**Background**

Racers of 1/10 radio-controlled cars need a fast, strong steering servo that fits the standard bay. We are a components maker with moulding, gear-cutting and board lines of our own; our finest gear hob is module 0.3. We want a digital hobby servo to make at 20,000 a year.

**Goals**

- At 7.4 V: 1.35 N m at stall, 0.45 N m lasting, and 60° in 0.09 s.
- Travel of 95° each way, with ends that bear the stall torque.
- Free play at the output of at most 1.5°.
- Worn gears can be changed with a screwdriver and no press.
- Factory cost of at most 45 EUR, tooling apart.

**Constraints**

- The bay opening is 41.5 x 20.5 mm. At the output end it has a slot 10 mm wide that leaves 5 mm beyond the body for the lead.
- Mounting eyelets need 4.7 mm holes on 49 x 10 mm. Length over the mounts is at most 60 mm.
- There is 30 mm of room below the mounting face and 16 mm above it, output shaft included.
- Horns have the 25-tooth, 6 mm servo spline and an M3 screw. A 20 mm horn puts 68 N sideways on the shaft, at worst at its tip.
- Mass without the lead is at most 60 g.
- The receiver supplies 6.0 to 7.4 V, with extremes of 4.0 and 8.4 V, and gives 1 A lasting or 3.5 A in a short stall. Its plug is the three-way J type at 2.54 mm pitch, with one signal wire for pulses or serial bus.
- Outdoor use at -10 to 45 °C, with splashes but no immersion, and drops from 1 m.

## Design

Heights are measured from the base. The long axis is x, with the output at x = 10 and the origin in the middle of the body.

**What the steering asks of the train**

1. **Load case.** Stall is 1.35 N m with 68 N across the spline's tip. The lasting case is 0.45 N m in air of 45 °C, which decides the motor's heat.

2. **Motor.** I take a coreless brushed motor, 17 across and 17 long: 30,000 rpm, 1.13 ohm, and 11 mN m at stall, where the controller limits it to 4.8 A. Its ironless rotor reverses quickly. A brushless motor would avoid brush wear, but needs a three-phase bridge and rotor sensing, which work against the 45 EUR aim. The motor stands upright, so every shaft is parallel and spur gears suffice; lying down, it would need a crown or bevel mesh.

3. **Ratio.** 667°/s is 111 rpm, so the ratio may not exceed 30,000 / 111 = 270, less what friction and the run-up from rest take. Stall at 79% train efficiency, an estimate, asks for at least 1.35 / (0.011 x 0.79) = 155. Four meshes of 46:11, 49:11, 35:10 and 33:11 give 196:1. Three meshes would need about 5.8:1 each; at module 0.5 an 11-tooth pinion then asks for a 64-tooth wheel, 32 mm across, in a 20 mm body.

**Four meshes in a 20 mm body**

4. **Shared pins.** Gears 1 and 3 turn on a centre pin at x = -1, gear 2 on an outer pin at x = -10. With a separate pin for each gear, in line, gear 1 would stand at x = -19, in the end wall. The outer pin lies almost over the motor at x = -9.55, so its seat is raised above the motor pinion and the second wheel is a bell that hangs over it.

5. **Teeth.** Tooth force grows from 0.011 / 0.00165 = 7 N at the motor to 1.35 / 0.00825 = 164 N at the output. Faces grow with it: 1.0, 1.3, 2.2 and 3.5 mm; modules are 0.3, 0.3, 0.4 and 0.5. The output wheel is 17.1 across, which nearly fills the width.

6. **Gear materials.** The first mesh is brass on brass. The second wheel is tempered 42CrMo4. The third wheel and the three pinions on pins are case-hardened 16MnCr5. Each compound gear is a pinion pressed into a wheel, because a hob cannot cut the small teeth close against the large ones.

7. **Pins.** These are hardened 100Cr6, 1.99 across. At stall the centre pin bends with about 480 N mm between its bushes; over a section modulus of 0.77 mm³ that is 620 MPa. Brass bushes spread the load at both ends of this pin and at the top of the outer one. The outer pin's lower end sees at most about 55 N and sits directly in plastic.

**An output held at both ends**

8. **Bearings.** The first wheel sweeps to within 3.9 mm of the output axis, so a bearing housing cannot rise from the deck there. Instead a 6 x 12 x 3 bearing sits in a skirt under the output wheel and runs on a slim boss. A 6 x 10 x 2.5 bearing sits in the top case. Their middles are 8.35 apart. With the horn's 68 N and the tooth force, 164 / cos 20° = 174 N, in their worst directions, the upper carries 68 x 16 / 8.35 + 174 x 2.25 / 8.35 = 177 N and the lower about 190 N.

9. **Service fit.** Outer rings are pressed and inner rings slide. The top case and gears therefore lift off by hand, and no fitting force passes through the balls.

10. **Output gear.** The 25-tooth spline is about module 0.24, finer than our hob. The blank is metal injection moulded in stainless 420 with spline and stop; bearing faces and gear teeth are then cut. At the neck, 4.8 over a 3.0 thread, torsion is 1,350 / 18.4 = 73 MPa.

11. **End stops.** A lug on the output gear meets two lugs in the top case at 95°. At a radius of 6.3 the force is 214 N on a flat contact of about 1.4 x 2.0 mm, or 76 MPa on the plastic.

12. **Position sensing.** A potentiometer with a 220° track hangs under the deck, its shaft passing through the lower bearing's boss. An acetal coupler grips in turning and slides sideways, so the shaft carries little side load. A magnetic sensor would not wear, but would sit close to the motor's field and cost more.

**Case, heat and splash**

13. **Case.** Three pieces in PBT-GF30 let gears and electronics go in from opposite ends. A full aluminium case would add about 13.5 x (2.70 / 1.55 - 1) = 10 g and break the mass limit. An aluminium middle alone would cool better, but its machining goes against the cost aim. Four 2 x 28 screws from below hold all three pieces.

14. **Motor heat.** At 0.45 N m and 79% train efficiency, an estimate, the motor gives 2.9 mN m and takes 1.26 A. That is 1.8 W cold and about 2.5 W with hot copper. At an estimated 31 K/W through heat paste the winding reaches 45 + 77 = 122 °C. The controller folds the torque back at 125 °C.

15. **Seals.** Each case joint has a 0.6 cord in a 0.44 groove, squeezed 27%, with a lip inside it. The rings pass inside the screws, so the screws need no seals. A 0.8 cord seals the shaft and a rubber grommet the lead. The rings are bought, which saves tooling.

16. **Board and lead.** One four-layer board, 34.4 x 15.4 x 0.8, lies under the motor and is soldered to its tags. The three cores arch up inside before they enter the board, which leaves slack. Three looped wires join the potentiometer to it.

**Making**

- Case pieces: injection moulded with 0.5° of draft on the main walls. The top case parts at the tabs' underside, its widest place. Bushes are moulded in.
- The two moulded bearing seats are closer than general moulding; their cores are ground to size after first shots.
- Wheels and pinions: turned and hobbed; hardened pinions have ground stubs. Pins are ground, bushes turned, the board etched and reflowed.
- Coupler moulded, grommet transfer moulded, spacer, pad and labels die cut.
- Bought: motor, potentiometer, bearings, screws, O-rings, plug and tie.

**Assembly and service**

1. On the bench, put the shaft seal in the top case, then press pinions, coupler and bearings.
2. Screw the potentiometer under the deck; seat the motor in heat paste and screw it from above.
3. Solder lead and potentiometer wires; bring in spacer, board and grommet; solder the motor tags.
4. Fit pins, gear 1 and gear 2, then the output gear with the potentiometer at mid-travel, then gear 3. Grease.
5. Fit top ring and top case, then pad, bottom ring and cover. Tighten the screws crosswise.
6. Label, fit the plug, calibrate and tie the lead.

For a gear change, remove the four screws, hold the cover in place and lift off the top case. Spare gears come as pressed assemblies, the output gear with its lower bearing and coupler; it goes back with the potentiometer at mid-travel.

**Check against the brief**

- Stall torque: to be tested. It needs 1.35 / (0.011 x 196) = 63% efficiency with cold copper. With hot copper, about 1.57 ohm, the receiver's 3.5 A drives only about 4.1 A through the motor, and the need rises to about 74%. At 79% and with cold copper the stall would be 1.7 N m, and the loads on the stops, the bearings and every mesh but the first would rise by about a quarter; the motor's 4.8 A limit therefore comes down on the first samples until the weakest just gives 1.35 N m, which at 79% is about 3.8 A.
- Lasting torque: to be tested. The winding has only 3 K in hand with a plastic case. If samples show more than 80 / 2.5 = 32 K/W, the middle case must change to aluminium, with its cost and mass worked out anew.
- Speed: to be tested. The unloaded motor allows 30,000 / 196 = 153 rpm, or 918°/s, and 60 / 918 = 0.065 s leaves 25 ms for friction and the run-up from rest. With a rotor of 0.6 g cm², an estimate, and the 0.015 N m that the motor would give at stall without a limit, the run-up takes 0.00000006 x 3,142 / 0.015 = 13 ms; the current limits add about 2 ms. A winding for 22,000 rpm in the same weight of copper would allow 675°/s, only 1% over the need, and leave 1 ms. The faster one needs more amperes but fewer volts for its stall torque, so the chopping bridge draws 4.8² x 1.13 / 7.4 = 3.5 A. The 3.5 A limit therefore counts what the receiver gives, not what the motor takes.
- Travel: met, 95° each way. Stops: to be tested, with 76 MPa at static stall and more on impact.
- Free play: to be tested. About 0.85° is estimated at nominal sizes; the widest moulded centres add 0.3° in the last mesh and 0.1° in the one before.
- Gear change: met for the output gear and the gears on the pins; missed for the motor pinion, which is pressed on the shaft of a soldered motor. Before release, either the buyer accepts this pinion as part of a spare middle case, complete with motor, potentiometer, board and lead, which costs far more than a gear, or the motor must unplug from the board and come as a spare with its pinion. For the second way, a socket for 4.8 A has to be found that fits, with the board, in the 2.0 between the motor and the cover's floor, and the board needs a hold of its own in place of the motor's solder. The model has neither.
- Cost: not costed. Parts and work at 20,000 a year have to be added up against the 45 EUR before release. The moulded case, brushed motor, potentiometer and bought rings serve it.
- Bay: met by the body, 40.0 x 20.0 and 41.1 long over the blends under the tabs, in an opening of 41.5 x 20.5. Lead slot: met; the grommet is 7.6 wide in a slot of 10 and reaches 2.0 beyond the body, which leaves 3.0 for the lead, 1.3 thick, to turn.
- Mounts: met, 4.7 holes on 49 x 10, 54.4 overall where 60 is allowed.
- Height: met, 27.2 of the 30 below the mounting face and 14.1 of the 16 above.
- Horn fit: met by the 25-tooth spline and M3 thread. Side load: to be tested; the upper bearing's static safety is only about 1.2, an estimate.
- Mass: met, 54 g against at most 60 g.
- Supply: to be tested. Holding 0.45 N m at a standstill draws 2.5 / 7.4 = 0.34 A, but at full speed it would draw 1.26 A plus the electronics. The controller therefore holds the lasting current from the receiver to 1 A, which costs speed under that load but no torque. In a short stall it holds it to 3.5 A, also at 8.4 V. At 4.0 V the 3.3 V regulator has 0.7 V left; its drop-out has to be checked against that.
- Plug and signal: met by a three-way J plug at 2.54 pitch, with one white core for pulses or serial bus.
- Temperature, splash and drop: to be tested. Creep of the cover between its screws will take some of the ring's squeeze; what remains after heat has to be measured, and the cover made stiffer if it leaks.

design.py (build123d, millimetres) builds the pieces and their assembly, and ends with product, the parts list, where each made piece names the folder of its shop programs. Its other words: bodies: what moves as one, the first standing still; joins: how the copies of a body hold; joints: a tree, each at 0 in the pose drawn; stops: copies that meet at the end of a range; couples: gears, screws, belts and cables; cables: drawn only; order: each copy with the way it comes from, and how far; show: about six seconds of the product at work; in_place: wound, tied or threaded where it sits; yearly: how many are made in a year; spec: the ratings, loads, sizes and flows of such a product; drives: what moves each axis; tolerances: datums, sizes and fits that matter, by piece. Part 1 of 2:

FILE: design.py
"""Standard-size digital servo for 1/10 cars: coreless motor, four metal spur meshes, potentiometer, three-piece case."""
import math
from typing import NamedTuple

from build123d import *


UP = (Align.CENTER, Align.CENTER, Align.MIN)
DOWN = (Align.CENTER, Align.CENTER, Align.MAX)

# Case, outside
LENGTH, WIDTH, HEIGHT, CORNER_R = 40.0, 20.0, 36.6, 1.3
DRAFT, PAD_DRAFT, SHUT_OFF, DISC_DRAFT = 0.5, 2.0, 3.0, 10.0
COVER_Z, SEAM_Z, SEAM_BREAK = 2.0, 22.0, 0.1
TAB_Z, TAB_T, TAB_L, TAB_W, TAB_R, TAB_EDGE_R, TAB_ROOT_R = 27.2, 2.3, 54.4, 18.8, 0.9, 0.15, 0.6
MOUNT_X, MOUNT_Y, MOUNT_D, MOUTH = 49.0, 10.0, 4.7, 3.6  # standard servo bay, 49 x 10
RIB_L, RIB_W, RIB_H = 49.8, 2.0, 0.8
LOW_Z, KNEE_X, SHOULDER_Z, TOP_Z, EDGE_R, FOOT_R = TAB_Z + TAB_T + RIB_H, -0.8, 34.3, 35.0, 0.6, 0.2
NOSE_X, NOSE_Z = 16.0, 32.3
PAD_FOOT_X, PAD_X0, PAD_X1, PAD_W, PAD_R = -15.9, -13.7, -1.1, 17.6, 0.9
LOBE_R, GROOVE, PLATFORM_X, PLATFORM_FOOT_X, TOP_EDGE_R = 2.2, 1.1, 17.5, 19.3, 0.25
BOSS_D, BOSS_TOP_D, DISC_D, DISC_H = 13.8, 11.0, 9.8, 0.2
LABEL_X, LABEL_L, LABEL_W, LABEL_R, LABEL_SINK, LABEL_PLAY, FILM_T = -7.4, 10.4, 16.0, 0.3, 0.2, 0.3, 0.1
STICKER_W, STICKER_H, STICKER_R, STICKER_Z = 10.0, 8.0, 1.0, 6.4


class Gear(NamedTuple):
    module: float
    teeth: int
    shift: float
    backlash: float = 0.0
    angle: float = 20.0

    @property
    def pitch_r(self):
        return self.module * self.teeth / 2

    @property
    def tip_r(self):
        return self.pitch_r + self.module * (1 + self.shift)

    @property
    def root_r(self):
        return self.tip_r - 2.25 * self.module


def mesh(module, pinion, wheel, backlash):
    return Gear(module, pinion, SHIFT), Gear(module, wheel, -SHIFT, backlash)


# Gear train, 196:1; the two last meshes set the output's free play and are cut closest
SHIFT = 0.4
MOTOR_PINION, WHEEL_1 = mesh(0.3, 11, 46, 0.07)  # the finest hob is module 0.3
PINION_1, WHEEL_2 = mesh(0.3, 11, 49, 0.05)
PINION_2, WHEEL_3 = mesh(0.4, 10, 35, 0.03)
PINION_3, OUTPUT_WHEEL = mesh(0.5, 11, 33, 0.04)
OUTPUT_X = 10.0
CENTRE_X = OUTPUT_X - OUTPUT_WHEEL.pitch_r - PINION_3.pitch_r
OUTER_X = CENTRE_X - WHEEL_3.pitch_r - PINION_2.pitch_r
MOTOR_X = CENTRE_X - WHEEL_1.pitch_r - MOTOR_PINION.pitch_r
FACE_1, FACE_2, FACE_3, FACE_4 = 1.0, 1.3, 2.2, 3.5
GEAR_1_Z, PASSING, END_PLAY = 22.3, 0.6, 0.1  # gears that overlap in plan lie PASSING apart, twice what their end play can take up
GEAR_2_Z = GEAR_1_Z + FACE_1 + PASSING
GEAR_3_Z = OUTPUT_Z = GEAR_2_Z + FACE_2 + PASSING
BELL_TOP_Z = OUTPUT_Z + FACE_4
GEAR_TOP_Z = BELL_TOP_Z + PASSING + FACE_3
STUB_1, STUB_2, STUB_3, PRESS = 3.5, 4.5, 6.0, 0.03  # the pinions' teeth are ground down to these and pressed into the wheels
BELL_D, BELL_BORE, BELL_T = 9.4, 7.2, 1.6
PINION_2_Z = BELL_TOP_Z - BELL_T
PINION_1_L, PINION_2_L, PINION_3_L = GEAR_3_Z - END_PLAY / 2 - GEAR_1_Z, GEAR_TOP_Z - PINION_2_Z, GEAR_TOP_Z - GEAR_3_Z
MOTOR_PINION_Z, MOTOR_PINION_L = 21.2, 2.3
PIN_D, PIN_BORE, RUNNING_BORE, BREAK = 1.99, 2.0, 2.02, 0.1  # hard pinions run on hard pins; their bores leave room for what pressing closes
MOTOR_SHAFT_D, MOTOR_KNURL_D, MOTOR_PINION_BORE = 2.0, 2.03, 2.0
CENTRE_PIN_L, OUTER_PIN_L, OUTER_PIN_Z, PIN_POINT = 13.1, 9.0, 24.6, 0.15
BUSH_D, BUSH_L, BUSH_BOSS_D, BUSH_PROUD = 3.6, 1.7, 5.8, 0.2
DECK_BUSH_Z, TOP_BUSH_Z = GEAR_1_Z - END_PLAY - BUSH_L, GEAR_TOP_Z + END_PLAY

# Output
# The spline is moulded parallel and to size with the gear's blank, since no hob is fine enough for it
SPLINE_TEETH, SPLINE_D, SPLINE_ROOT_D, SPLINE_LAND = 25, 5.9, 5.2, 0.14  # 25-tooth, 6 mm servo spline; ring gauged, +0.01 -0.06 over the tips
SPLINE_Z, TIP_Z, TIP_D, TIP_CHAMFER = 37.2, 41.3, 5.1, 0.85
HORN_THREAD, HORN_PITCH, COUNTERSINK = 3.0, 0.5, 3.3  # M3 horn screw
HORN_THREAD_L, TAP_DRILL, TAP_DRILL_L, DRILL_POINT = 5.0, 2.5, 6.6, 20.0
BEARING_BORE, BEARING_D, BEARING_W, INNER_RING_D = 6.0, 10.0, 2.5, 7.1  # MR106 above
LOWER_BEARING_D, LOWER_BEARING_W, LOWER_INNER_RING_D = 12.0, 3.0, 7.7  # MR126 below, in the wheel's skirt
# Each bearing is pressed by its outer ring on the bench; its inner ring slides, so no fitting force passes the balls
CASE_SEAT_D, RECESS_D = BEARING_D - 0.03, LOWER_BEARING_D - 0.012  # the recess is N6
JOURNAL_D, BOSS_SEAT_D = BEARING_BORE - 0.006, BEARING_BORE - 0.02  # the journal is g5
SKIRT_D, SKIRT_L, FLOAT = 14.4, 2.0, 0.15  # FLOAT is the output's end play
LOWER_BEARING_Z = OUTPUT_Z - SKIRT_L
UPPER_BEARING_Z, HUB_D, JOURNAL_TOP_Z, NECK_D = 32.4, 7.0, 36.3, 4.8
HUB_TOP_Z = UPPER_BEARING_Z - FLOAT
RELIEF_D, RELIEF_H = 10.6, 0.3
SOCKET_L, SOCKET_W, SOCKET_R, SOCKET_Z = 4.6, 3.6, 0.3, 30.3
COUPLER_L, COUPLER_GRIP, BLADE_GRIP, COUPLER_SLIDE = 2.9, 0.08, 0.03, 0.2
STOP_R, STOP_T, STOP_Z, TRAVEL = 7.2, 2.0, 31.9, 95.0  # the stop on the output wheel
LUG_R, LUG_L, LUG_T, LUG_Z, LUG_CORE_R, LUG_CORE_D = 5.4, 4.0, 3.6, 29.9, 7.1, 1.4  # the lugs that it meets
SEAL_CORD, SEAL_POCKET_D, SEAL_POCKET_H, SHAFT_HOLE = 0.8, 7.3, 1.0, 6.2

# Case, inside: rooms are (length, width, x + y of the cut corners)
GEAR_ROOM, MOTOR_ROOM = (37.7, 17.7, 22.4), (37.4, 17.4, 22.1)
ROOM_R, CEILING_Z, ROOF_T, BEARING_BOSS_D, WEB_T, LEAD_IN = 1.4, 33.4, 1.1, 12.4, 1.2, 0.3
ROOM_KNEE_X, ROOM_NOSE_X, PAD_ROOM_X, PAD_ROOM_W = -0.5, 15.5, -14.8, 15.6
DECK_Z, DECK_T, LIP_T, LIP_H, LIP_PLAY, FLOOR_T, INSIDE_R = 20.0, 1.2, 0.8, 1.0, 0.05, 1.0, 0.4
RING_CORD, RING_GROOVE_W, RING_GROOVE_H, PILOT_RELIEF_D = 0.6, 0.76, 0.44, 3.0
COVER_LIP_H, RAIL_H, RAIL_X0, RAIL_X1, LEDGE_CLEAR = 0.8, 2.4, -5.0, 9.2, 0.15
HOOD_D, HOOD_BORE, HOOD_CEILING_Z, HOOD_Z, COLLAR_D, GEAR_CLEAR = 6.6, 4.65, 23.8, 27.2, 3.6, 0.2
POT_BOSS_Z = LOWER_BEARING_Z + LOWER_BEARING_W
DECK_RIBS, DECK_RIB_T, DECK_RIB_Z, DECK_RIB_R = (-120, -60, 0, 60, 120), 1.1, 23.3, 8.0
CRADLE_Z, CRADLE_T, CRADLE_PLAY = 11.0, 1.0, 0.1
LEDGE_X, LEDGE_Y, LEDGE_W, CRADLE_X = 10.0, 7.0, 2.0, MOTOR_X + 3.0
POT_SEAT_D, POT_SEAT_H, POT_WAY_D, POT_WEB_L, MOTOR_SCREW_CLEAR = 4.15, 3.7, 3.5, 3.2, 1.9
SCREW_X, SCREW_Y, SCREW_D, SCREW_PITCH, SCREW_HEAD_D, SCREW_HEAD_H = 35.0, 15.0, 2.0, 0.6, 3.2, 1.0
CASE_SCREW_L, CASE_THREAD_L, POT_SCREW_L, SCREW_PILOT, SCREW_CLEAR, SCREW_SINK, SCREW_LEAD_IN = 28.0, 8.0, 5.0, 1.7, 2.2, 1.1, 1.5
PILOT_TOP_Z, CORING_L, CORING_D, POT_PILOT_L = 29.8, 2.4, 1.4, 4.9

# Motor, potentiometer, board
MOTOR_D, MOTOR_L, MOTOR_NOSE_D, MOTOR_NOSE_H, MOTOR_SCREW_Y, MOTOR_TAG_Y = 17.0, 17.0, 4.6, 1.0, 5.5, 4.0
MOTOR_SCREW_D, MOTOR_SCREW_L, MOTOR_HEAD_D, MOTOR_HEAD_H, MOTOR_TAP_L = 1.6, 3.0, 3.2, 1.3, 2.5  # ISO 7045
TAG_D, TAG_L, TAG_HOLE, POT_WIRE_D, POT_WIRE_BEND = 0.8, 1.7, 1.1, 0.7, 2.2
POT_L, POT_W, POT_H, POT_BUSH_D, POT_BUSH_H, POT_SHAFT_D, POT_FLATS = 10.0, 11.0, 5.5, 4.0, 3.5, 3.0, 1.8
POT_SHAFT_H, POT_BLADE_L = 10.0, 3.0
POT_EAR_X, POT_EAR_D, POT_EAR_T, POT_LUG_PITCH, POT_LUG_Y, POT_LUG_L = -7.2, 4.0, 0.8, 2.5, 4.5, 2.0
SPACER_D, SPACER_T, SPACER_HOLE = 15.0, 0.5, 1.0  # it insulates the board from the motor and sets its height there
BOARD, BOARD_R, BOARD_T = (34.4, 15.4, 20.4), 0.5, 0.8
BOARD_TOP_Z = DECK_Z - MOTOR_L - SPACER_T
BOARD_Z = BOARD_TOP_Z - BOARD_T
LEAD_PAD_X, LEAD_PAD_PITCH, LEAD_HOLE, LEAD_BEND, LEAD_RISE = 7.0, 2.1, 0.9, 4.0, 53.0  # the cores arch up at LEAD_RISE degrees, then down into their holes
POT_PAD_X, POT_PAD_Y, POT_PAD_PITCH, POT_HOLE = 5.0, 6.5, 1.6, 0.6
FOAM_L, FOAM_W, FOAM_R, FOAM_T, FOAM_X = 6.0, 10.0, 1.0, 1.0, 12.0

# Lead
CORE_D, LEAD_Z, WEB_W = 1.3, 3.9, 0.6
NOTCH_W, NOTCH_H, GROMMET_LAP, GROMMET_INSIDE, GROMMET_NOSE, GROMMET_R, SQUEEZE = 5.8, 3.8, 0.9, 1.0, 2.2, 0.6, 0.4
PLUG_L, PLUG_W, PLUG_T, PLUG_PITCH, CONTACT_W, CONTACT_L = 14.0, 7.9, 2.6, 2.54, 1.7, 11.0  # J-type receiver plug
KEY_L, KEY_W, KEY_T, GRIP_L, PLUG_BREAK = 9.5, 0.8, 0.8, 1.2, 0.25
PLUG_PLACE = Location((84.5, -1.9, 4.5)) * Rot(0, 0, -20) * Rot(0, -13, 0) * Rot(28, 0, 0)
TIE_PLACE, TIE_TURNS, TIE_PITCH, TIE_T = Location((71.0, 0.8, 2.6)), 3, 1.4, 0.5
TIE_KNOT, TIE_FORK, STRAND_D, TWIST = (-0.8, -3.2, 0.2), (6.5, -7.3, 3.9), 1.1, 900
TIE_ENDS = [([(11.6, -10.6, 2.7), (16.7, -13.3, 1.3)], 2.0, (0.5, 0.8, 0.2)), ([(11.2, -6.2, 7.0), (17.6, -5.0, 9.4)], 4.0, (0.1, -1, -0.2))]  # way, width, lie
# The folded lead: x, y, z of its middle core, its heading and its roll
LEAD_WAY = [(31, 0.2, 2.4, 0, 45), (43, -0.2, 2.4, 0, 65), (58, -0.3, 2.6, 0, 80), (71, -0.5, 2.6, -10, 90), (78, -4.2, 3.8, -30, 90), (85, -7.3, 4.4, -20, 90),
            (92, -9.8, 4.0, -15, 90), (96, -9.8, 2.6, 20, 90), (98.4, -6.4, 2, 90, 90), (95, -3, 1.6, 168, 45), (87, -1.6, 0.7, 170, 0), (80, -0.4, 0.8, 172, 10),
            (71, 0.8, 2.6, 178, 90), (60, 1.1, 2.6, 178, 90), (51.4, 1.6, 2.2, 170, 90), (48, 4.4, 2.2, 85, 90), (52, 7.2, 2.2, -5, 90), (62, 4.6, 2.6, -18, 90),
            (71, 2.1, 2.6, -10, 90), (79, -0.2, 3.4, -20, 55)]

FOAM = (FOAM_L, FOAM_W, FOAM_R, FOAM_T)
LABEL = (LABEL_L - LABEL_PLAY, LABEL_W - LABEL_PLAY, 2 * LABEL_R, FILM_T)
STICKER = (STICKER_H, STICKER_W, STICKER_R, FILM_T)
LEAD_PADS = [(LEAD_PAD_X, k * LEAD_PAD_PITCH) for k in (1, 0, -1)]  # signal, plus, ground
POT_PADS = [(POT_PAD_X + k * POT_PAD_PITCH, POT_PAD_Y) for k in (-1, 0, 1)]
MOTOR_PADS = [(MOTOR_X, k * MOTOR_TAG_Y) for k in (1, -1)]


def lean(height, angle=DRAFT):
    return height * math.tan(math.radians(angle))


def level(z):
    return Plane.XY.offset(z)


def case_outline(z):
    """The case's outside at height z; it is widest at the tabs' underside."""
    inset = lean(abs(TAB_Z - z))
    with BuildSketch(level(z), mode=Mode.PRIVATE) as outline:
        RectangleRounded(LENGTH - 2 * inset, WIDTH - 2 * inset, CORNER_R - inset)
    return outline.sketch


def octagon(room, z, grow=0.0, radius=ROOM_R):
    """A room whose corners are cut off for the four case screws."""
    x, y, diagonal = room[0] / 2 + grow, room[1] / 2 + grow, room[2] + grow * math.sqrt(2)
    half = [(x, x - diagonal), (x, diagonal - x), (diagonal - y, y), (y - diagonal, y)]
    with BuildSketch(level(z), mode=Mode.PRIVATE) as outline:
        Polygon(*half, *[(-a, -b) for a, b in half], align=None)
        fillet(outline.vertices(), radius + grow)
    return outline.sketch


def disc(d, z, x=0.0, y=0.0):
    with BuildSketch(level(z), mode=Mode.PRIVATE) as outline:
        with Locations((x, y)):
            Circle(d / 2)
    return outline.sketch


def section(*points):
    """A closed outline of (x, z) points, to revolve or to extrude across the case."""
    with BuildSketch(Plane.XZ, mode=Mode.PRIVATE) as outline:
        Polygon(*points, align=None)
    return outline.sketch


def polar(r, angle):
    return r * math.cos(angle), r * math.sin(angle)


def teeth(gear, z=0.0):
    """The outline of an involute gear, with a tooth on +x."""
    pressure = math.radians(gear.angle)
    base_r = gear.pitch_r * math.cos(pressure)
    thickness = gear.module * (math.pi / 2 + 2 * gear.shift * math.tan(pressure)) - gear.backlash
    start_r = max(base_r, gear.root_r)

    def half_angle(r):
        roll = math.acos(min(base_r / r, 1))
        return thickness / (2 * gear.pitch_r) + math.tan(pressure) - pressure - math.tan(roll) + roll

    radii = [start_r + (gear.tip_r - start_r) * (k / 5) ** 1.5 for k in range(6)]
    pitch, foot, edges = 2 * math.pi / gear.teeth, half_angle(start_r), []
    for k in range(gear.teeth):
        flanks = [[polar(r, k * pitch + side * half_angle(r)) for r in radii] for side in (-1, 1)]
        edges += [Edge.make_spline([Vector(*p) for p in flank]) for flank in flanks]
        edges.append(Edge.make_three_point_arc(flanks[0][-1], polar(gear.tip_r, k * pitch), flanks[1][-1]))
        edges.append(Edge.make_three_point_arc(*(polar(gear.root_r, k * pitch + a) for a in (foot, pitch / 2, pitch - foot))))
        if start_r > gear.root_r:
            edges += [Edge.make_line(flank[0], polar(gear.root_r, k * pitch + side * foot)) for side, flank in zip((-1, 1), flanks)]
    return level(z) * Face(Wire(edges))


def serration():
    """The corners of the output's spline."""
    pitch, land = 2 * math.pi / SPLINE_TEETH, SPLINE_LAND / SPLINE_D
    corners = ((SPLINE_D, -land), (SPLINE_D, land), (SPLINE_ROOT_D, pitch / 2))
    return [polar(d / 2, k * pitch + angle) for k in range(SPLINE_TEETH) for d, angle in corners]


def slope_z(x):
    """Height of the sloping shoulder."""
    return LOW_Z + (SHOULDER_Z - LOW_Z) * (x + LENGTH / 2) / (KNEE_X + LENGTH / 2)


def tabs():
    """Both mounting tabs, each with two open holes, a rib on top and a blend below."""
    with BuildPart(mode=Mode.PRIVATE) as rib:
        with BuildSketch(level(TAB_Z + TAB_T)):
            SlotOverall(RIB_L, RIB_W)
        extrude(amount=RIB_H, taper=SHUT_OFF)
        fillet(rib.edges().group_by(Axis.Z)[-1], TOP_EDGE_R)
    span = LENGTH + 2 * TAB_ROOT_R - BREAK
    with BuildPart(mode=Mode.PRIVATE) as root:
        with BuildSketch(level(TAB_Z)):
            Rectangle(span, TAB_W)
        extrude(amount=-TAB_ROOT_R, taper=SHUT_OFF)
        with BuildSketch(Plane.XZ):
            with Locations((0, TAB_Z - TAB_ROOT_R)), GridLocations(span, 0, 2, 1):
                Circle(TAB_ROOT_R)
        extrude(amount=WIDTH, both=True, mode=Mode.SUBTRACT)
    with BuildPart(mode=Mode.PRIVATE) as plate:
        with BuildSketch(level(TAB_Z)):
            RectangleRounded(TAB_L, TAB_W, TAB_R)
            with GridLocations(MOUNT_X, MOUNT_Y, 2, 2):
                Circle(MOUNT_D / 2, mode=Mode.SUBTRACT)
            with GridLocations(TAB_L, MOUNT_Y, 2, 2):
                Rectangle(TAB_L - MOUNT_X, MOUTH, mode=Mode.SUBTRACT)
        extrude(amount=TAB_T, taper=DRAFT)
        fillet(plate.edges().group_by(Axis.Z)[-1], TAB_EDGE_R)
        add([rib.part, root.part])
    return plate.part


def top_skin():
    with BuildPart(mode=Mode.PRIVATE) as shoulder:
        extrude(case_outline(TAB_Z), SHOULDER_Z - TAB_Z, taper=DRAFT)
        extrude(section((-LENGTH / 2, LOW_Z), (KNEE_X, SHOULDER_Z), (-LENGTH / 2, SHOULDER_Z)), WIDTH, both=True, mode=Mode.SUBTRACT)
        extrude(section((LENGTH / 2, NOSE_Z), (LENGTH / 2, SHOULDER_Z), (NOSE_X, SHOULDER_Z)), WIDTH, both=True, mode=Mode.SUBTRACT)
        rim = [e for e in shoulder.edges() if e.bounding_box().min.Z > LOW_Z - 0.1]
        fillet([e for e in rim if abs(e.center().Y) > 1 or abs(e.center().X) > NOSE_X + 1], EDGE_R)
    with BuildPart(mode=Mode.PRIVATE) as pad:
        for z, x0, side in ((LOW_Z, PAD_FOOT_X, lean(TOP_Z - LOW_Z, PAD_DRAFT)), (TOP_Z, PAD_X0, 0)):
            with BuildSketch(level(z)):
                with Locations(((x0 + PAD_X1 + side) / 2, 0)):
                    RectangleRounded(PAD_X1 + side - x0, PAD_W + 2 * side, PAD_R)
        loft()
        fillet(pad.edges().group_by(Axis.Z)[-1], TOP_EDGE_R)
    with BuildPart(mode=Mode.PRIVATE) as lobe:
        extrude(disc(2 * LOBE_R, TOP_Z, PAD_X1), NOSE_Z - TOP_Z, taper=-PAD_DRAFT)
        fillet(lobe.edges().group_by(Axis.Z)[-1], TOP_EDGE_R)
        with Locations((PAD_X1 - 2 * TOP_EDGE_R, 0, 0)):
            Box(LENGTH, WIDTH, HEIGHT, align=(Align.MAX, Align.CENTER, Align.MIN), mode=Mode.SUBTRACT)
    with BuildPart(mode=Mode.PRIVATE) as platform:
        for z, x1, side in ((NOSE_Z, PLATFORM_FOOT_X, lean(TOP_Z - NOSE_Z, PAD_DRAFT)), (TOP_Z, PLATFORM_X, 0)):
            with BuildSketch(level(z)):
                with Locations(((PAD_X1 + GROOVE - side + x1) / 2, 0)):
                    RectangleRounded(x1 + side - PAD_X1 - GROOVE, PAD_W + 2 * side, PAD_R)
        loft()
        extrude(disc(2 * (LOBE_R + GROOVE), TOP_Z, PAD_X1), NOSE_Z - TOP_Z, taper=PAD_DRAFT, mode=Mode.SUBTRACT)
        fillet(platform.edges().group_by(Axis.Z)[-1], TOP_EDGE_R)
    with BuildPart(mode=Mode.PRIVATE) as boss:
        with Locations((OUTPUT_X, 0, TOP_Z)):
            Cone(BOSS_D / 2, BOSS_TOP_D / 2, HEIGHT - DISC_H - TOP_Z, align=UP)
        fillet(boss.edges().group_by(Axis.Z)[-1], TOP_EDGE_R)
        extrude(disc(DISC_D, HEIGHT - DISC_H, OUTPUT_X), DISC_H, taper=DISC_DRAFT)
    with BuildPart(mode=Mode.PRIVATE) as skin:
        add(shoulder.part)
        add(pad.part)
        fillet(skin.edges(Select.NEW), FOOT_R)
        add([lobe.part, platform.part, boss.part])
        fillet([e for e in skin.edges().filter_by(GeomType.CIRCLE) if abs(e.radius - BOSS_D / 2) < 0.01], FOOT_R)
        extrude(case_outline(TAB_Z), SEAM_Z - TAB_Z, taper=DRAFT)
        chamfer(skin.edges().group_by(Axis.Z)[0], SEAM_BREAK)
        with BuildSketch(level(TOP_Z)):
            with Locations((LABEL_X, 0)):
                RectangleRounded(LABEL_L, LABEL_W, LABEL_R)
        extrude(amount=-LABEL_SINK, taper=SHUT_OFF, mode=Mode.SUBTRACT)
        add(tabs())
    return skin.part


def gear_room():
    """The hollow of the top case with its bosses, seats and stop lugs."""
    wall_x, boss_z = GEAR_ROOM[0] / 2, TOP_BUSH_Z + BUSH_PROUD
    with BuildPart(mode=Mode.PRIVATE) as room:
        extrude(octagon(GEAR_ROOM, SEAM_Z), CEILING_Z - SEAM_Z, taper=DRAFT)
        extrude(section((-wall_x, slope_z(-wall_x) - ROOF_T), (ROOM_KNEE_X, CEILING_Z), (-wall_x, CEILING_Z)), WIDTH, both=True, mode=Mode.SUBTRACT)
        extrude(section((wall_x, NOSE_Z - ROOF_T / 2), (wall_x, CEILING_Z), (ROOM_NOSE_X, CEILING_Z)), WIDTH, both=True, mode=Mode.SUBTRACT)
        fillet([e for e in room.edges() if e.bounding_box().min.Z > SEAM_Z + 1 and e.bounding_box().size.Y < WIDTH / 2 + 1], INSIDE_R)
        for z, x0, side in ((BELL_TOP_Z, PAD_ROOM_X, lean(CEILING_Z - BELL_TOP_Z, PAD_DRAFT)), (CEILING_Z, PAD_X0 + ROOF_T / 2, 0)):
            with BuildSketch(level(z)):
                with Locations(((x0 + OUTPUT_X) / 2, 0)):
                    RectangleRounded(OUTPUT_X - x0, PAD_ROOM_W + 2 * side, EDGE_R)
        loft()
        extrude(octagon(GEAR_ROOM, SEAM_Z, RING_GROOVE_W - LIP_PLAY), RING_GROOVE_H, taper=DRAFT)
        for x in (CENTRE_X, OUTER_X):
            extrude(disc(BUSH_BOSS_D, boss_z, x), CEILING_Z - boss_z, taper=-SHUT_OFF, mode=Mode.SUBTRACT)
        with BuildSketch(level(boss_z)):
            with Locations((OUTER_X - BUSH_BOSS_D / 2, 0)):
                Rectangle(BUSH_D, BUSH_D)
        extrude(amount=CEILING_Z - boss_z, taper=-SHUT_OFF, mode=Mode.SUBTRACT)
        extrude(disc(BEARING_BOSS_D, UPPER_BEARING_Z, OUTPUT_X), CEILING_Z - UPPER_BEARING_Z, taper=-SHUT_OFF, mode=Mode.SUBTRACT)
        for side in (1, -1):
            middle = side * (STOP_T / 2 - lean(LUG_Z - OUTPUT_Z - FACE_4) + LUG_T / 2)
            with BuildSketch(level(LUG_Z)):
                with Locations(Location((OUTPUT_X, 0), side * TRAVEL)):
                    with Locations((LUG_R + LUG_L / 2, middle)):
                        RectangleRounded(LUG_L, LUG_T, 2 * BREAK)
                    with Locations((LUG_CORE_R, middle)):
                        Circle(LUG_CORE_D / 2, mode=Mode.SUBTRACT)
            extrude(amount=CEILING_Z - LUG_Z, taper=-DRAFT, mode=Mode.SUBTRACT)
        for x in (CENTRE_X, OUTER_X):
            with Locations((x, 0, boss_z)):
                Cylinder(BUSH_D / 2, BUSH_L - BUSH_PROUD, align=UP)
        seat_z, seal_z, r = UPPER_BEARING_Z + BEARING_W, UPPER_BEARING_Z + BEARING_W + SEAL_POCKET_H, CASE_SEAT_D / 2
        revolve(Pos(OUTPUT_X, 0) * section((0, UPPER_BEARING_Z), (r + LEAD_IN, UPPER_BEARING_Z), (r, UPPER_BEARING_Z + LEAD_IN), (r, seat_z), (SEAL_POCKET_D / 2, seat_z),
                                           (SEAL_POCKET_D / 2, seal_z), (SHAFT_HOLE / 2, seal_z), (SHAFT_HOLE / 2, HEIGHT), (0, HEIGHT)), Axis((OUTPUT_X, 0, 0), (0, 0, 1)))
    return room.part


def make_top_case():
    with BuildPart() as case:
        add(top_skin())
        add(gear_room(), mode=Mode.SUBTRACT)
        with Locations((0, 0, SEAM_Z)), GridLocations(SCREW_X, SCREW_Y, 2, 2):  # screw pilots
            Cylinder(SCREW_PILOT / 2, PILOT_TOP_Z - SEAM_Z, align=UP, mode=Mode.SUBTRACT)
            Cone(SCREW_CLEAR / 2, SCREW_PILOT / 2, SCREW_LEAD_IN, align=UP, mode=Mode.SUBTRACT)
            Cylinder(PILOT_RELIEF_D / 2, RING_GROOVE_H, align=UP, mode=Mode.SUBTRACT)
        with Locations((SCREW_X / 2, 0, PILOT_TOP_Z)), GridLocations(0, SCREW_Y, 1, 2):  # the two tall corners are cored
            Cone(SCREW_PILOT / 2, CORING_D / 2, CORING_L, align=UP, mode=Mode.SUBTRACT)
    return case.part


def hood_bore():
    """Room for the motor's nose and pinion; it opens toward gear 1."""
    with BuildPart(mode=Mode.PRIVATE) as bore:
        extrude(disc(HOOD_BORE, DECK_Z, MOTOR_X), DECK_T)
        extrude(disc(HOOD_BORE, DECK_Z + DECK_T, MOTOR_X), HOOD_CEILING_Z - DECK_Z - DECK_T, taper=SHUT_OFF)
    return bore.part


def pot_bore():
    """Room for the potentiometer's bush and shaft."""
    with BuildPart(mode=Mode.PRIVATE) as bore:
        extrude(disc(POT_SEAT_D, DECK_Z, OUTPUT_X), POT_SEAT_H, taper=DRAFT)
        extrude(disc(POT_WAY_D, DECK_Z, OUTPUT_X), POT_BOSS_Z - DECK_Z, taper=DRAFT)
    return bore.part


def screw_ways(end_z):
    """The screws' holes from the middle of the middle case to one of its ends."""
    middle = (COVER_Z + SEAM_Z) / 2
    with BuildPart(mode=Mode.PRIVATE) as ways:
        for place in GridLocations(SCREW_X, SCREW_Y, 2, 2).local_locations:
            extrude(disc(SCREW_CLEAR, middle, place.position.X, place.position.Y), end_z - middle, taper=-DRAFT)
    return ways.part


def motor_room():
    """The hollow under the deck with the motor's cradle, the potentiometer's boss and the board's ledges."""
    ear_z, cradle_d = DECK_Z - POT_H + POT_EAR_T, MOTOR_D + 2 * CRADLE_PLAY
    with BuildPart(mode=Mode.PRIVATE) as cradle:
        extrude(disc(cradle_d + 2 * CRADLE_T + 4 * lean(DECK_Z - CRADLE_Z), DECK_Z, MOTOR_X), CRADLE_Z - DECK_Z, taper=DRAFT)
        extrude(disc(cradle_d, DECK_Z, MOTOR_X), CRADLE_Z - DECK_Z, taper=-DRAFT, mode=Mode.SUBTRACT)
        extrude(section((CRADLE_X, DECK_Z), (-LENGTH, DECK_Z), (-LENGTH, CRADLE_Z), (CRADLE_X + lean(DECK_Z - CRADLE_Z), CRADLE_Z)), WIDTH, both=True, mode=Mode.SUBTRACT)
    with BuildPart(mode=Mode.PRIVATE) as room:
        extrude(octagon(MOTOR_ROOM, COVER_Z), DECK_Z - COVER_Z, taper=DRAFT)
        fillet(room.edges().group_by(Axis.Z)[-1], INSIDE_R)
        add(cradle.part, mode=Mode.SUBTRACT)
        with BuildSketch(level(ear_z)):
            with Locations((OUTPUT_X + POT_EAR_X, 0)):
                Circle(POT_EAR_D / 2)
                Rectangle(POT_WEB_L, 2 * WEB_T, align=(Align.MAX, Align.CENTER))
        extrude(amount=DECK_Z - ear_z, taper=-DRAFT, mode=Mode.SUBTRACT)
        extrude(disc(SCREW_PILOT, ear_z, OUTPUT_X + POT_EAR_X), POT_PILOT_L)
        with BuildSketch(level(BOARD_TOP_Z)):
            with GridLocations(0, 2 * LEDGE_Y + LEDGE_W, 1, 2), Locations((LEDGE_X, 0)):
                Rectangle(LIP_T, LEDGE_W)
        extrude(amount=DECK_Z - BOARD_TOP_Z, taper=-DRAFT, mode=Mode.SUBTRACT)
    return room.part


def deck_ribs():
    """Five ribs lead the lower bearing's load from its boss into the walls."""
    deck_top, lip_top = DECK_Z + DECK_T, SEAM_Z + LIP_H - 2 * BREAK
    with BuildPart(mode=Mode.PRIVATE) as ribs:
        for angle in DECK_RIBS:
            with BuildSketch(level(deck_top)):
                with Locations(Location((OUTPUT_X, 0), angle)):
                    Rectangle(WIDTH / 2, DECK_RIB_T, align=(Align.MIN, Align.CENTER))
            extrude(amount=DECK_RIB_Z - deck_top, taper=2 * DRAFT)
        revolve(Pos(OUTPUT_X, 0) * section((HUB_D / 2 - LEAD_IN, DECK_RIB_Z), (DECK_RIB_R - LEAD_IN, lip_top), (WIDTH, lip_top), (WIDTH, DECK_RIB_Z)),
                Axis((OUTPUT_X, 0, 0), (0, 0, 1)), mode=Mode.SUBTRACT)
        extrude(octagon(GEAR_ROOM, deck_top, -LIP_T / 2), DECK_RIB_Z - deck_top, mode=Mode.INTERSECT)
    return ribs.part


def make_middle_case():
    deck_top, collar_z = DECK_Z + DECK_T, PINION_2_Z - END_PLAY
    with BuildPart(mode=Mode.PRIVATE) as hood:  # the raised seat of the outer pin
        extrude(disc(HOOD_D, HOOD_Z, OUTER_X), deck_top - HOOD_Z, taper=-DRAFT)
        extrude(disc(COLLAR_D, HOOD_Z, OUTER_X), collar_z - HOOD_Z, taper=SHUT_OFF)
        extrude(disc(2 * (WHEEL_1.tip_r + GEAR_CLEAR), GEAR_1_Z, CENTRE_X), collar_z - GEAR_1_Z, taper=-DRAFT, mode=Mode.SUBTRACT)
        extrude(disc(2 * (WHEEL_1.tip_r + GEAR_CLEAR), GEAR_1_Z, CENTRE_X), deck_top - GEAR_1_Z, taper=DRAFT, mode=Mode.SUBTRACT)
    with BuildPart() as case:
        extrude(case_outline(SEAM_Z), COVER_Z - SEAM_Z, taper=DRAFT)
        chamfer(case.edges().group_by(Axis.Z)[0], SEAM_BREAK)
        extrude(octagon(GEAR_ROOM, SEAM_Z, -LIP_PLAY), LIP_H, taper=SHUT_OFF)  # locating lip
        extrude(octagon(GEAR_ROOM, SEAM_Z + LIP_H, -LIP_PLAY - LIP_T), deck_top - SEAM_Z - LIP_H, taper=DRAFT, mode=Mode.SUBTRACT)
        fillet(case.edges().filter_by_position(Axis.Z, deck_top - 0.01, deck_top + 0.01), INSIDE_R)
        add(motor_room(), mode=Mode.SUBTRACT)
        add(hood.part)
        extrude(disc(BUSH_BOSS_D, DECK_BUSH_Z + BUSH_L - BUSH_PROUD, CENTRE_X), deck_top - DECK_BUSH_Z - BUSH_L + BUSH_PROUD, taper=-SHUT_OFF)
        # the boss that carries the lower bearing and takes the potentiometer
        r, shoulder, top = BOSS_SEAT_D / 2, LOWER_BEARING_Z, POT_BOSS_Z
        revolve(Pos(OUTPUT_X, 0) * section((0, deck_top), (HUB_D / 2 + lean(shoulder - deck_top), deck_top), (HUB_D / 2, shoulder), (r, shoulder),
                                           (r, top - LEAD_IN), (r - LEAD_IN, top), (0, top)), Axis((OUTPUT_X, 0, 0), (0, 0, 1)))
        add(deck_ribs())
        add([pot_bore(), hood_bore()], mode=Mode.SUBTRACT)
        extrude(disc(BUSH_D, DECK_BUSH_Z, CENTRE_X), BUSH_L, mode=Mode.SUBTRACT)
        extrude(disc(PIN_BORE, OUTER_PIN_Z, OUTER_X), OUTER_PIN_L, mode=Mode.SUBTRACT)
        with Locations((MOTOR_X, 0, DECK_Z)), GridLocations(0, 2 * MOTOR_SCREW_Y, 1, 2):
            Cylinder(MOTOR_SCREW_CLEAR / 2, DECK_T, align=UP, mode=Mode.SUBTRACT)
        add([screw_ways(SEAM_Z), screw_ways(COVER_Z)], mode=Mode.SUBTRACT)
        with BuildSketch(level(COVER_Z)):  # notch for the grommet
            with Locations((MOTOR_ROOM[0] / 2, 0)):
                Rectangle(NOTCH_H, NOTCH_W)
        extrude(amount=NOTCH_H, taper=SHUT_OFF, mode=Mode.SUBTRACT)
    return case.part


def cover_lip():
    """It locates the cover and keeps the joint ring in its groove all round. Two rails on it stiffen the cover between the screws."""
    foot = COVER_Z - RING_GROOVE_H
    with BuildPart(mode=Mode.PRIVATE) as lip:
        extrude(octagon(MOTOR_ROOM, foot, -LIP_PLAY), RING_GROOVE_H)
        extrude(octagon(MOTOR_ROOM, COVER_Z, -LIP_PLAY), RAIL_H, taper=2 * DRAFT)
        for rail_end, case_end in ((RAIL_X0, -LENGTH), (RAIL_X1, LENGTH)):
            top = rail_end - math.copysign(RAIL_H - COVER_LIP_H, case_end)
            extrude(section((rail_end, COVER_Z + COVER_LIP_H), (case_end, COVER_Z + COVER_LIP_H), (case_end, COVER_Z + RAIL_H), (top, COVER_Z + RAIL_H)),
                    WIDTH, both=True, mode=Mode.SUBTRACT)
        with BuildSketch(level(BOARD_TOP_Z - LEDGE_CLEAR)):  # room for the ledges
            with Locations((LEDGE_X, 0)):
                Rectangle(LIP_T + 2 * LEDGE_CLEAR, WIDTH)
        extrude(amount=RAIL_H, taper=-SHUT_OFF, mode=Mode.SUBTRACT)
        with BuildSketch(level(COVER_Z)):  # the grommet's seat
            with Locations((LENGTH / 2, 0)):
                Rectangle(2 * NOTCH_H, NOTCH_W + 2 * GROMMET_LAP + SQUEEZE)
        extrude(amount=RAIL_H, taper=-SHUT_OFF, mode=Mode.SUBTRACT)
    return lip.part


def make_bottom_cover():
    with BuildPart(mode=Mode.PRIVATE) as room:
        extrude(octagon(MOTOR_ROOM, COVER_Z + RAIL_H, -LIP_PLAY - LIP_T), FLOOR_T - COVER_Z - RAIL_H, taper=DRAFT)
        fillet(room.edges().group_by(Axis.Z)[0], INSIDE_R)
    with BuildPart() as cover:
        extrude(case_outline(COVER_Z), -COVER_Z, taper=DRAFT)
        fillet(cover.edges().group_by(Axis.Z)[0], TOP_EDGE_R)
        extrude(octagon(MOTOR_ROOM, COVER_Z, RING_GROOVE_W - LIP_PLAY), -RING_GROOVE_H, mode=Mode.SUBTRACT)
        add(cover_lip())
        add(room.part, mode=Mode.SUBTRACT)
        with GridLocations(SCREW_X, SCREW_Y, 2, 2):
            Cylinder(SCREW_CLEAR / 2, COVER_Z, align=UP, mode=Mode.SUBTRACT)
            Cylinder(SCREW_HEAD_D / 2 + BREAK, SCREW_SINK, align=UP, mode=Mode.SUBTRACT)
    return cover.part


def bore_profile(d, length):
    """A through bore with both mouths broken."""
    return section((0, 0), (d / 2 + BREAK, 0), (d / 2, BREAK), (d / 2, length - BREAK), (d / 2 + BREAK, length), (0, length))


def pinion(gear, length, bore, stub=None, stub_l=None):
    """A pinion standing on z = 0; over stub_l at that end its teeth are taken down to stub."""
    with BuildPart() as part:
        extrude(teeth(gear), length)
        if stub:
            r = (stub + PRESS) / 2
            revolve(section((r - BREAK, 0), (gear.tip_r + 1, 0), (gear.tip_r + 1, stub_l), (r, stub_l), (r, 2 * BREAK)), Axis.Z, mode=Mode.SUBTRACT)
        revolve(bore_profile(bore, length), Axis.Z, mode=Mode.SUBTRACT)
    return part.part


def wheel(gear, face, bore):
    with BuildPart() as part:
        extrude(teeth(gear), face)
        revolve(bore_profile(bore, face), Axis.Z, mode=Mode.SUBTRACT)
    return part.part


def make_motor_pinion():
    return pinion(MOTOR_PINION, MOTOR_PINION_L, MOTOR_PINION_BORE)


def make_first_pinion():
    return pinion(PINION_1, PINION_1_L, RUNNING_BORE, STUB_1, FACE_1)


def make_second_pinion():
    return pinion(PINION_2, PINION_2_L, RUNNING_BORE, STUB_2, BELL_T)


def make_third_pinion():
    return pinion(PINION_3, PINION_3_L, RUNNING_BORE, STUB_3, FACE_3)


def make_first_wheel():
    return wheel(WHEEL_1, FACE_1, STUB_1)


def make_second_wheel():
    """A bell that hangs over the raised seat of the outer pin."""
    height = BELL_TOP_Z - GEAR_2_Z
    with BuildPart() as part:
        extrude(teeth(WHEEL_2), FACE_2)
        Cylinder(BELL_D / 2, height, align=UP)
        chamfer(part.edges().group_by(Axis.Z)[-1], 2 * BREAK)
        Cylinder(BELL_BORE / 2, height - BELL_T, align=UP, mode=Mode.SUBTRACT)
        revolve(bore_profile(STUB_2, height), Axis.Z, mode=Mode.SUBTRACT)
    return part.part


def make_third_wheel():
    return wheel(WHEEL_3, FACE_3, STUB_3)


def stop_lug():
    with BuildPart(mode=Mode.PRIVATE) as lug:
        with BuildSketch(level(FACE_4)):
            RectangleRounded(STOP_R, STOP_T, 2 * BREAK, align=(Align.MIN, Align.CENTER))
        extrude(amount=STOP_Z - OUTPUT_Z - FACE_4, taper=DRAFT)
    return lug.part


def coupler_socket():
    """The coupler's seat in the output gear, with its lead-in."""
    mouth = LOWER_BEARING_W + RELIEF_H - SKIRT_L
    with BuildPart(mode=Mode.PRIVATE) as socket:
        for z, wider in ((mouth, LEAD_IN), (mouth + LEAD_IN, 0), (SOCKET_Z - OUTPUT_Z, 0)):
            with BuildSketch(level(z)):
                RectangleRounded(SOCKET_L + 2 * wider, SOCKET_W + 2 * wider, SOCKET_R + wider)
        loft(ruled=True)
    return socket.part


def make_output_gear():
    """Skirt, wheel, stop, journal and spline in one piece; the wheel's underside lies on z = 0."""
    hub, journal, spline, tip = (z - OUTPUT_Z for z in (HUB_TOP_Z, JOURNAL_TOP_Z, SPLINE_Z, TIP_Z))
    r, neck, seat = JOURNAL_D / 2, NECK_D / 2, LOWER_BEARING_W - SKIRT_L
    with BuildPart() as part:
        with BuildSketch(level(journal)):
            Polygon(*serration(), align=None)
        extrude(amount=tip - journal)
        revolve(section((0, journal), (neck, journal), (neck, spline - LEAD_IN), (SPLINE_D / 2 + BREAK, spline + BREAK), (SPLINE_D / 2 + BREAK, tip - TIP_CHAMFER),
                        (TIP_D / 2, tip), (0, tip)), Axis.Z, mode=Mode.INTERSECT)
        extrude(teeth(OUTPUT_WHEEL), FACE_4)
        Cylinder(SKIRT_D / 2, SKIRT_L, align=DOWN)
        revolve(section((0, FACE_4), (HUB_D / 2, FACE_4), (HUB_D / 2, hub), (r, hub), (r, journal - LEAD_IN), (r - 2 * BREAK, journal), (0, journal)), Axis.Z)
        add(stop_lug())
        revolve(section((0, -SKIRT_L), (RECESS_D / 2 + LEAD_IN, -SKIRT_L), (RECESS_D / 2, LEAD_IN - SKIRT_L), (RECESS_D / 2, seat), (RELIEF_D / 2, seat),
                        (RELIEF_D / 2, seat + RELIEF_H), (0, seat + RELIEF_H)), Axis.Z, mode=Mode.SUBTRACT)
        add(coupler_socket(), mode=Mode.SUBTRACT)
        sink, point = (COUNTERSINK - HORN_THREAD) / 2, lean(TAP_DRILL / 2, DRILL_POINT)
        revolve(section((0, tip), (COUNTERSINK / 2, tip), (HORN_THREAD / 2, tip - sink), (HORN_THREAD / 2, tip - HORN_THREAD_L), (TAP_DRILL / 2, tip - HORN_THREAD_L),
                        (TAP_DRILL / 2, tip - TAP_DRILL_L), (0, tip - TAP_DRILL_L - point)), Axis.Z, mode=Mode.SUBTRACT)
    return part.part


def make_pin_bush():
    with BuildPart() as bush:
        Cylinder(BUSH_D / 2, BUSH_L, align=UP)  # knurled, drawn plain
        revolve(bore_profile(PIN_BORE, BUSH_L), Axis.Z, mode=Mode.SUBTRACT)
    return bush.part


def gear_pin(length):
    with BuildPart() as pin:
        Cylinder(PIN_D / 2, length, align=UP)
        chamfer(pin.edges().filter_by(GeomType.CIRCLE), PIN_POINT)
    return pin.part


def make_centre_pin():
    return gear_pin(CENTRE_PIN_L)


def make_outer_pin():
    return gear_pin(OUTER_PIN_L)


def pot_blade(z, d=POT_SHAFT_D, flats=POT_FLATS):
    with BuildSketch(level(z), mode=Mode.PRIVATE) as blade:
        Circle(d / 2)
        Rectangle(2 * d, flats, mode=Mode.INTERSECT)
    return blade.sketch


def make_pot_coupler():
    """It grips the socket along x and the blade along y, and can slide the other way on each: no lost motion, and no side load on the potentiometer."""
    with BuildPart() as coupler:
        with BuildSketch():
            RectangleRounded(SOCKET_L + COUPLER_GRIP, SOCKET_W - COUPLER_SLIDE, SOCKET_R + BREAK)
        extrude(amount=COUPLER_L)
        chamfer(coupler.edges().group_by(Axis.Z)[-1], 2 * BREAK)
        extrude(pot_blade(0, POT_SHAFT_D + COUPLER_SLIDE, POT_FLATS - BLADE_GRIP), COUPLER_L, mode=Mode.SUBTRACT)
        chamfer(coupler.faces().sort_by(Axis.Z)[0].inner_wires()[0].edges(), LEAD_IN)  # its flared mouth turns the blade into line
    return coupler.part


def wall_x(z):
    """Inside and outside of the end wall at the lead."""
    return MOTOR_ROOM[0] / 2 - lean(z - COVER_Z), LENGTH / 2 - lean(TAB_Z - z)


def lead_section(x=0.0):
    with BuildSketch(Plane.YZ.offset(x), mode=Mode.PRIVATE) as lead:
        Rectangle(2 * CORE_D, WEB_W)
        with GridLocations(CORE_D, 0, 3, 1):
            Circle(CORE_D / 2)
    return lead.sketch


def make_grommet():
    """Its origin is the middle of the lead, at the inner face of the wall. The notch squeezes its neck onto the three cores."""
    wall, low = wall_x(LEAD_Z)[1] - wall_x(LEAD_Z)[0], COVER_Z - LEAD_Z
    with BuildPart() as grommet:
        with BuildSketch(Plane.YZ):
            with Locations((0, low)):
                Rectangle(NOTCH_W - 2 * lean(NOTCH_H / 2, SHUT_OFF) + SQUEEZE, NOTCH_H + SQUEEZE, align=(Align.CENTER, Align.MIN))
        extrude(amount=wall)
        for x, length in ((0, -GROMMET_INSIDE), (wall, GROMMET_NOSE)):
            with BuildSketch(Plane.YZ.offset(x)):
                with Locations((0, low)):
                    RectangleRounded(NOTCH_W + 2 * GROMMET_LAP, NOTCH_H + GROMMET_LAP, GROMMET_R, align=(Align.CENTER, Align.MIN))
            extrude(amount=length)
        extrude(lead_section(), 2 * GROMMET_NOSE, both=True, mode=Mode.SUBTRACT)
    return grommet.part


def make_board():
    with BuildPart() as board:
        extrude(octagon(BOARD, 0, radius=BOARD_R), BOARD_T)
        for pads, d in ((LEAD_PADS, LEAD_HOLE), (POT_PADS, POT_HOLE), (MOTOR_PADS, TAG_HOLE)):
            with Locations(*pads):
                Cylinder(d / 2, BOARD_T, align=UP, mode=Mode.SUBTRACT)
    return board.part


def blank(length, width, radius, thickness):
    with BuildPart() as part:
        with BuildSketch():
            RectangleRounded(length, width, radius)
        extrude(amount=thickness)
    return part.part


def make_insulating_pad():
    return blank(*FOAM)


def make_motor_spacer():
    with BuildPart() as spacer:
        Cylinder(SPACER_D / 2, SPACER_T, align=UP)
        with GridLocations(0, 2 * MOTOR_TAG_Y, 1, 2):
            Cylinder(SPACER_HOLE / 2, SPACER_T, align=UP, mode=Mode.SUBTRACT)
    return spacer.part


def make_top_label():
    return blank(*LABEL)


def make_number_sticker():
    return blank(*STICKER)


# Bought parts; the insides of motor, potentiometer and bearings are left out
def make_motor_can():
    """The front face lies on z = 0."""
    with BuildPart() as can:
        Cylinder(MOTOR_D / 2, MOTOR_L, align=DOWN)
        chamfer(can.edges().filter_by(GeomType.CIRCLE), 0.4)
        Cylinder(MOTOR_NOSE_D / 2, MOTOR_NOSE_H, align=UP)
        with Locations((0, 0, MOTOR_NOSE_H)):
            Cylinder(MOTOR_SHAFT_D / 2 + 0.02, MOTOR_L - 1, align=DOWN, mode=Mode.SUBTRACT)
        with GridLocations(0, 2 * MOTOR_SCREW_Y, 1, 2):
            Cylinder(MOTOR_SCREW_D / 2, MOTOR_TAP_L, align=DOWN, mode=Mode.SUBTRACT)
        with Locations((0, 0, -MOTOR_L)), GridLocations(0, 2 * MOTOR_TAG_Y, 1, 2):
            Cylinder(TAG_D / 2, TAG_L, align=DOWN)
    return can.part


def make_motor_shaft():
    with BuildPart() as shaft:
        with Locations((0, 0, MOTOR_PINION_Z + MOTOR_PINION_L - DECK_Z)):
            Cylinder(MOTOR_SHAFT_D / 2, MOTOR_L + 1.6, align=DOWN)
            Cylinder(MOTOR_KNURL_D / 2, MOTOR_PINION_L, align=DOWN)  # a straight knurl, drawn plain
        chamfer(shaft.edges().group_by(Axis.Z)[-1], 2 * BREAK)
    return shaft.part


def make_pot_body():
    """The face that bears under the deck lies on z = 0."""
    with BuildPart() as body:
        Box(POT_L, POT_W, POT_H, align=DOWN)
        chamfer(body.edges().filter_by(Axis.Z), 1.0)
        Cylinder(POT_BUSH_D / 2, POT_BUSH_H, align=UP)
        with BuildSketch(level(-POT_H)):
            with Locations((POT_EAR_X, 0)):
                Circle(POT_EAR_D / 2 - 0.1)
                Rectangle(POT_EAR_D, POT_EAR_D - 0.2, align=(Align.MIN, Align.CENTER))
                Circle(SCREW_CLEAR / 2, mode=Mode.SUBTRACT)
        extrude(amount=POT_EAR_T)
        with Locations((0, POT_LUG_Y, -POT_H)), GridLocations(POT_LUG_PITCH, 0, 3, 1):
            Box(1.0, 0.3, POT_LUG_L, align=DOWN)
        extrude(disc(POT_SHAFT_D + 0.05, 1 - POT_H), POT_H + POT_BUSH_H, mode=Mode.SUBTRACT)
    return body.part


def make_pot_shaft():
    shoulder = POT_SHAFT_H - POT_BLADE_L
    with BuildPart() as shaft:
        extrude(disc(POT_SHAFT_D, shoulder), 1.05 - POT_H - shoulder)
        extrude(pot_blade(shoulder), POT_BLADE_L)
        chamfer(shaft.edges().group_by(Axis.Z)[-1], 0.3)
    return shaft.part


def ring(bore, d, width):
    with BuildPart() as part:
        Cylinder(d / 2, width, align=UP)
        Cylinder(bore / 2, width, align=UP, mode=Mode.SUBTRACT)
        chamfer(part.edges().filter_by(GeomType.CIRCLE), BREAK)
    return part.part

def make_inner_ring():
    return ring(BEARING_BORE, INNER_RING_D, BEARING_W)


def make_outer_ring():
    return ring(INNER_RING_D + 0.06, BEARING_D, BEARING_W)


def make_lower_inner_ring():
    return ring(BEARING_BORE, LOWER_INNER_RING_D, LOWER_BEARING_W)


def make_lower_outer_ring():
    return ring(LOWER_INNER_RING_D + 0.06, LOWER_BEARING_D, LOWER_BEARING_W)


def pan_screw(d, length, head_d, head_h):
    with BuildPart() as screw:
        Cylinder(head_d / 2, head_h, align=UP)
        fillet(screw.edges().group_by(Axis.Z)[-1], 0.45 * head_h)
        Cylinder(d / 2, length, align=DOWN)
        chamfer(screw.edges().group_by(Axis.Z)[0], 0.12 * d)
        for across in (Plane.XZ, Plane.YZ):  # cross recess
            with BuildSketch(across):
                Polygon((-0.3 * head_d, head_h), (-0.2, 0.1), (0.2, 0.1), (0.3 * head_d, head_h), align=None)
            extrude(amount=0.2, both=True, mode=Mode.SUBTRACT)
    return screw.part


def make_case_screw():
    return pan_screw(SCREW_D, CASE_SCREW_L, SCREW_HEAD_D, SCREW_HEAD_H)


def make_pot_screw():
    return pan_screw(SCREW_D, POT_SCREW_L, SCREW_HEAD_D, SCREW_HEAD_H)


def make_motor_screw():
    return pan_screw(MOTOR_SCREW_D, MOTOR_SCREW_L, MOTOR_HEAD_D, MOTOR_HEAD_H)


def joint_ring(room):
    """A thin O-ring, as it lies in its groove."""
    path = octagon(room, 0, RING_GROOVE_W / 2 - LIP_PLAY).faces()[0].outer_wire()
    with BuildPart() as part:
        with BuildSketch(Plane(path @ 0, z_dir=path % 0)):
            Circle(RING_CORD / 2)
        sweep(path=path)
    return part.part


def make_top_joint_ring():
    return joint_ring(GEAR_ROOM)


def make_bottom_joint_ring():
    return joint_ring(MOTOR_ROOM)


def make_shaft_seal():
    with BuildPart() as seal:
        Torus((BEARING_BORE + SEAL_CORD) / 2, SEAL_CORD / 2)
    return seal.part


def make_plug_housing():
    """The lead enters at x = 0; two lugs give a grip there, and the key rib runs along the signal side."""
    along = (Align.MIN, Align.CENTER, Align.CENTER)
    with BuildPart() as plug:
        Box(PLUG_L, PLUG_W, PLUG_T, align=along)
        chamfer(plug.edges().filter_by(Axis.X), PLUG_BREAK)
        with Locations((PLUG_L - KEY_L, PLUG_W / 2, KEY_T - PLUG_T / 2)):
            Box(KEY_L, 2 * KEY_W, KEY_T, align=along)
        Box(GRIP_L, PLUG_W + 2 * KEY_W, PLUG_T - 2 * PLUG_BREAK, align=along)
        with GridLocations(0, PLUG_PITCH, 1, 3):
            Box(PLUG_L - 1, CONTACT_W + 0.05, CONTACT_W + 0.05, align=along, mode=Mode.SUBTRACT)
            Box(PLUG_L, 1.0, 1.0, align=along, mode=Mode.SUBTRACT)
            with Locations((PLUG_L / 2, 0, PLUG_T / 2)):  # latch windows
                Box(2.0, 1.4, 1.0, align=along, mode=Mode.SUBTRACT)
    return plug.part


def make_plug_contact():
    along = (Align.MIN, Align.CENTER, Align.CENTER)
    with BuildPart() as contact:
        Box(CONTACT_L, CONTACT_W, CONTACT_W, align=along)
        Box(CONTACT_L / 3, CORE_D + 0.05, CORE_D + 0.05, align=along, mode=Mode.SUBTRACT)
        with Locations((CONTACT_L / 2, 0, 0)):
            Box(CONTACT_L / 2, 0.7, 0.7, align=along, mode=Mode.SUBTRACT)
    return contact.part


def make_twist_tie():
    """Three turns round the three legs of the folded lead, a twisted stem and two loose ends."""
    reach, side = Vector(TIE_FORK) - Vector(TIE_KNOT), 3 * CORE_D + TIE_T + 0.2
    with BuildSketch(Plane.YZ) as bundle:
        RectangleRounded(side + 0.3, side, 1.2)
    with BuildSketch(Plane(TIE_KNOT, z_dir=reach)) as strands:
        with GridLocations(0.7 * STRAND_D, 0, 2, 1):
            Circle(STRAND_D / 2)
    with BuildPart() as tie:
        for k in range(TIE_TURNS):
            path = Pos((k - 1) * TIE_PITCH, 0) * bundle.sketch.faces()[0].outer_wire()
            with BuildSketch(Plane(path @ 0, x_dir=(1, 0, 0), z_dir=path % 0)):
                Ellipse(0.65 * TIE_PITCH, TIE_T / 2)
            sweep(path=path)
        with Locations(TIE_KNOT, TIE_FORK):
            Sphere(STRAND_D)
        add(Solid.extrude_linear_with_rotation(strands.sketch.faces()[0], TIE_KNOT, reach, TWIST))
        for points, width, lie in TIE_ENDS:
            way = Edge.make_spline([Vector(p) for p in (TIE_FORK, *points)])
            for t, w in ((0, STRAND_D), (0.35, 0.7 * width), (0.7, width), (1, width)):
                with BuildSketch(Plane(way @ t, x_dir=Vector(lie) - (way % t) * Vector(lie).dot(way % t), z_dir=way % t)):
                    Ellipse(w / 2, TIE_T / 2)
            loft()
    return tie.part


def lead_core(k):
    """The way of one core (1 signal, 0 plus, -1 ground): up from its hole, over an arch of slack, flat through the grommet, then on edge, folded twice, to the plug."""
    outside = wall_x(LEAD_Z)[1]
    (pad_x, pad_y), (level_part, steep_part) = LEAD_PADS[1 - k], polar(1, math.radians(LEAD_RISE))
    run, rise, y = LEAD_BEND * steep_part, LEAD_BEND * (1 - level_part), k * CORE_D
    crown_x, crown_z = pad_x + LEAD_BEND, LEAD_Z + 2 * rise
    way = [("frame", [pad_x, pad_y, BOARD_TOP_Z], [0, 0, 1]), ("frame", [pad_x, pad_y, crown_z - LEAD_BEND], [0, 0, 1]),
           ("frame", [crown_x, (pad_y + y) / 2, crown_z], [1, (y - pad_y) / (2 * LEAD_BEND), 0]), ("frame", [crown_x + run, y, LEAD_Z + rise], [level_part, 0, -steep_part]),
           *[("frame", [x, y, LEAD_Z], [1, 0, 0]) for x in (crown_x + 2 * run, outside + GROMMET_NOSE)]]
    for x, y, z, heading, roll in LEAD_WAY:
        (hx, hy), (out, up) = polar(1, math.radians(heading)), polar(k * CORE_D, math.radians(roll))
        way.append(("frame", [x - out * hy, y + out * hx, z + up], [hx, hy, 0]))
    return way + [("frame", list((PLUG_PLACE * Pos(x, k * PLUG_PITCH)).position), list(Plane(PLUG_PLACE).x_dir)) for x in (0, CONTACT_L / 2)]


def pot_wire(k):
    """A loop of slack, clear of the lead's arch, lets the board be soldered outside the case."""
    lug_x, lug_z, (pad_x, pad_y) = OUTPUT_X + k * POT_LUG_PITCH, DECK_Z - POT_H - POT_LUG_L, POT_PADS[k + 1]
    shift, r = (lug_x - pad_x) / 4, POT_WIRE_BEND
    return [("frame", [lug_x, POT_LUG_Y, lug_z], [0, 0, -1]), ("frame", [lug_x, POT_LUG_Y - r, lug_z - r], [0, -1, 0]),
            ("frame", [lug_x - 2 * shift, -POT_LUG_Y + r, lug_z - r], [-shift / r, -1, 0]), ("frame", [lug_x - 3 * shift, -POT_LUG_Y, lug_z - 2 * r], [-shift / (2 * r), 0, -1]),
            ("frame", [pad_x, -POT_LUG_Y + r, lug_z - 3 * r], [0, 1, 0]), ("frame", [pad_x, pad_y - r, lug_z - 3 * r], [0, 1, 0]),
            ("frame", [pad_x, pad_y, lug_z - 4 * r], [0, 0, -1]), ("frame", [pad_x, pad_y, BOARD_TOP_Z], [0, 0, -1])]


if __name__ == "__main__":
    bush, case_screw, motor_screw, contact = make_pin_bush(), make_case_screw(), make_motor_screw(), make_plug_contact()
    flip = Rot(180, 0, 0)
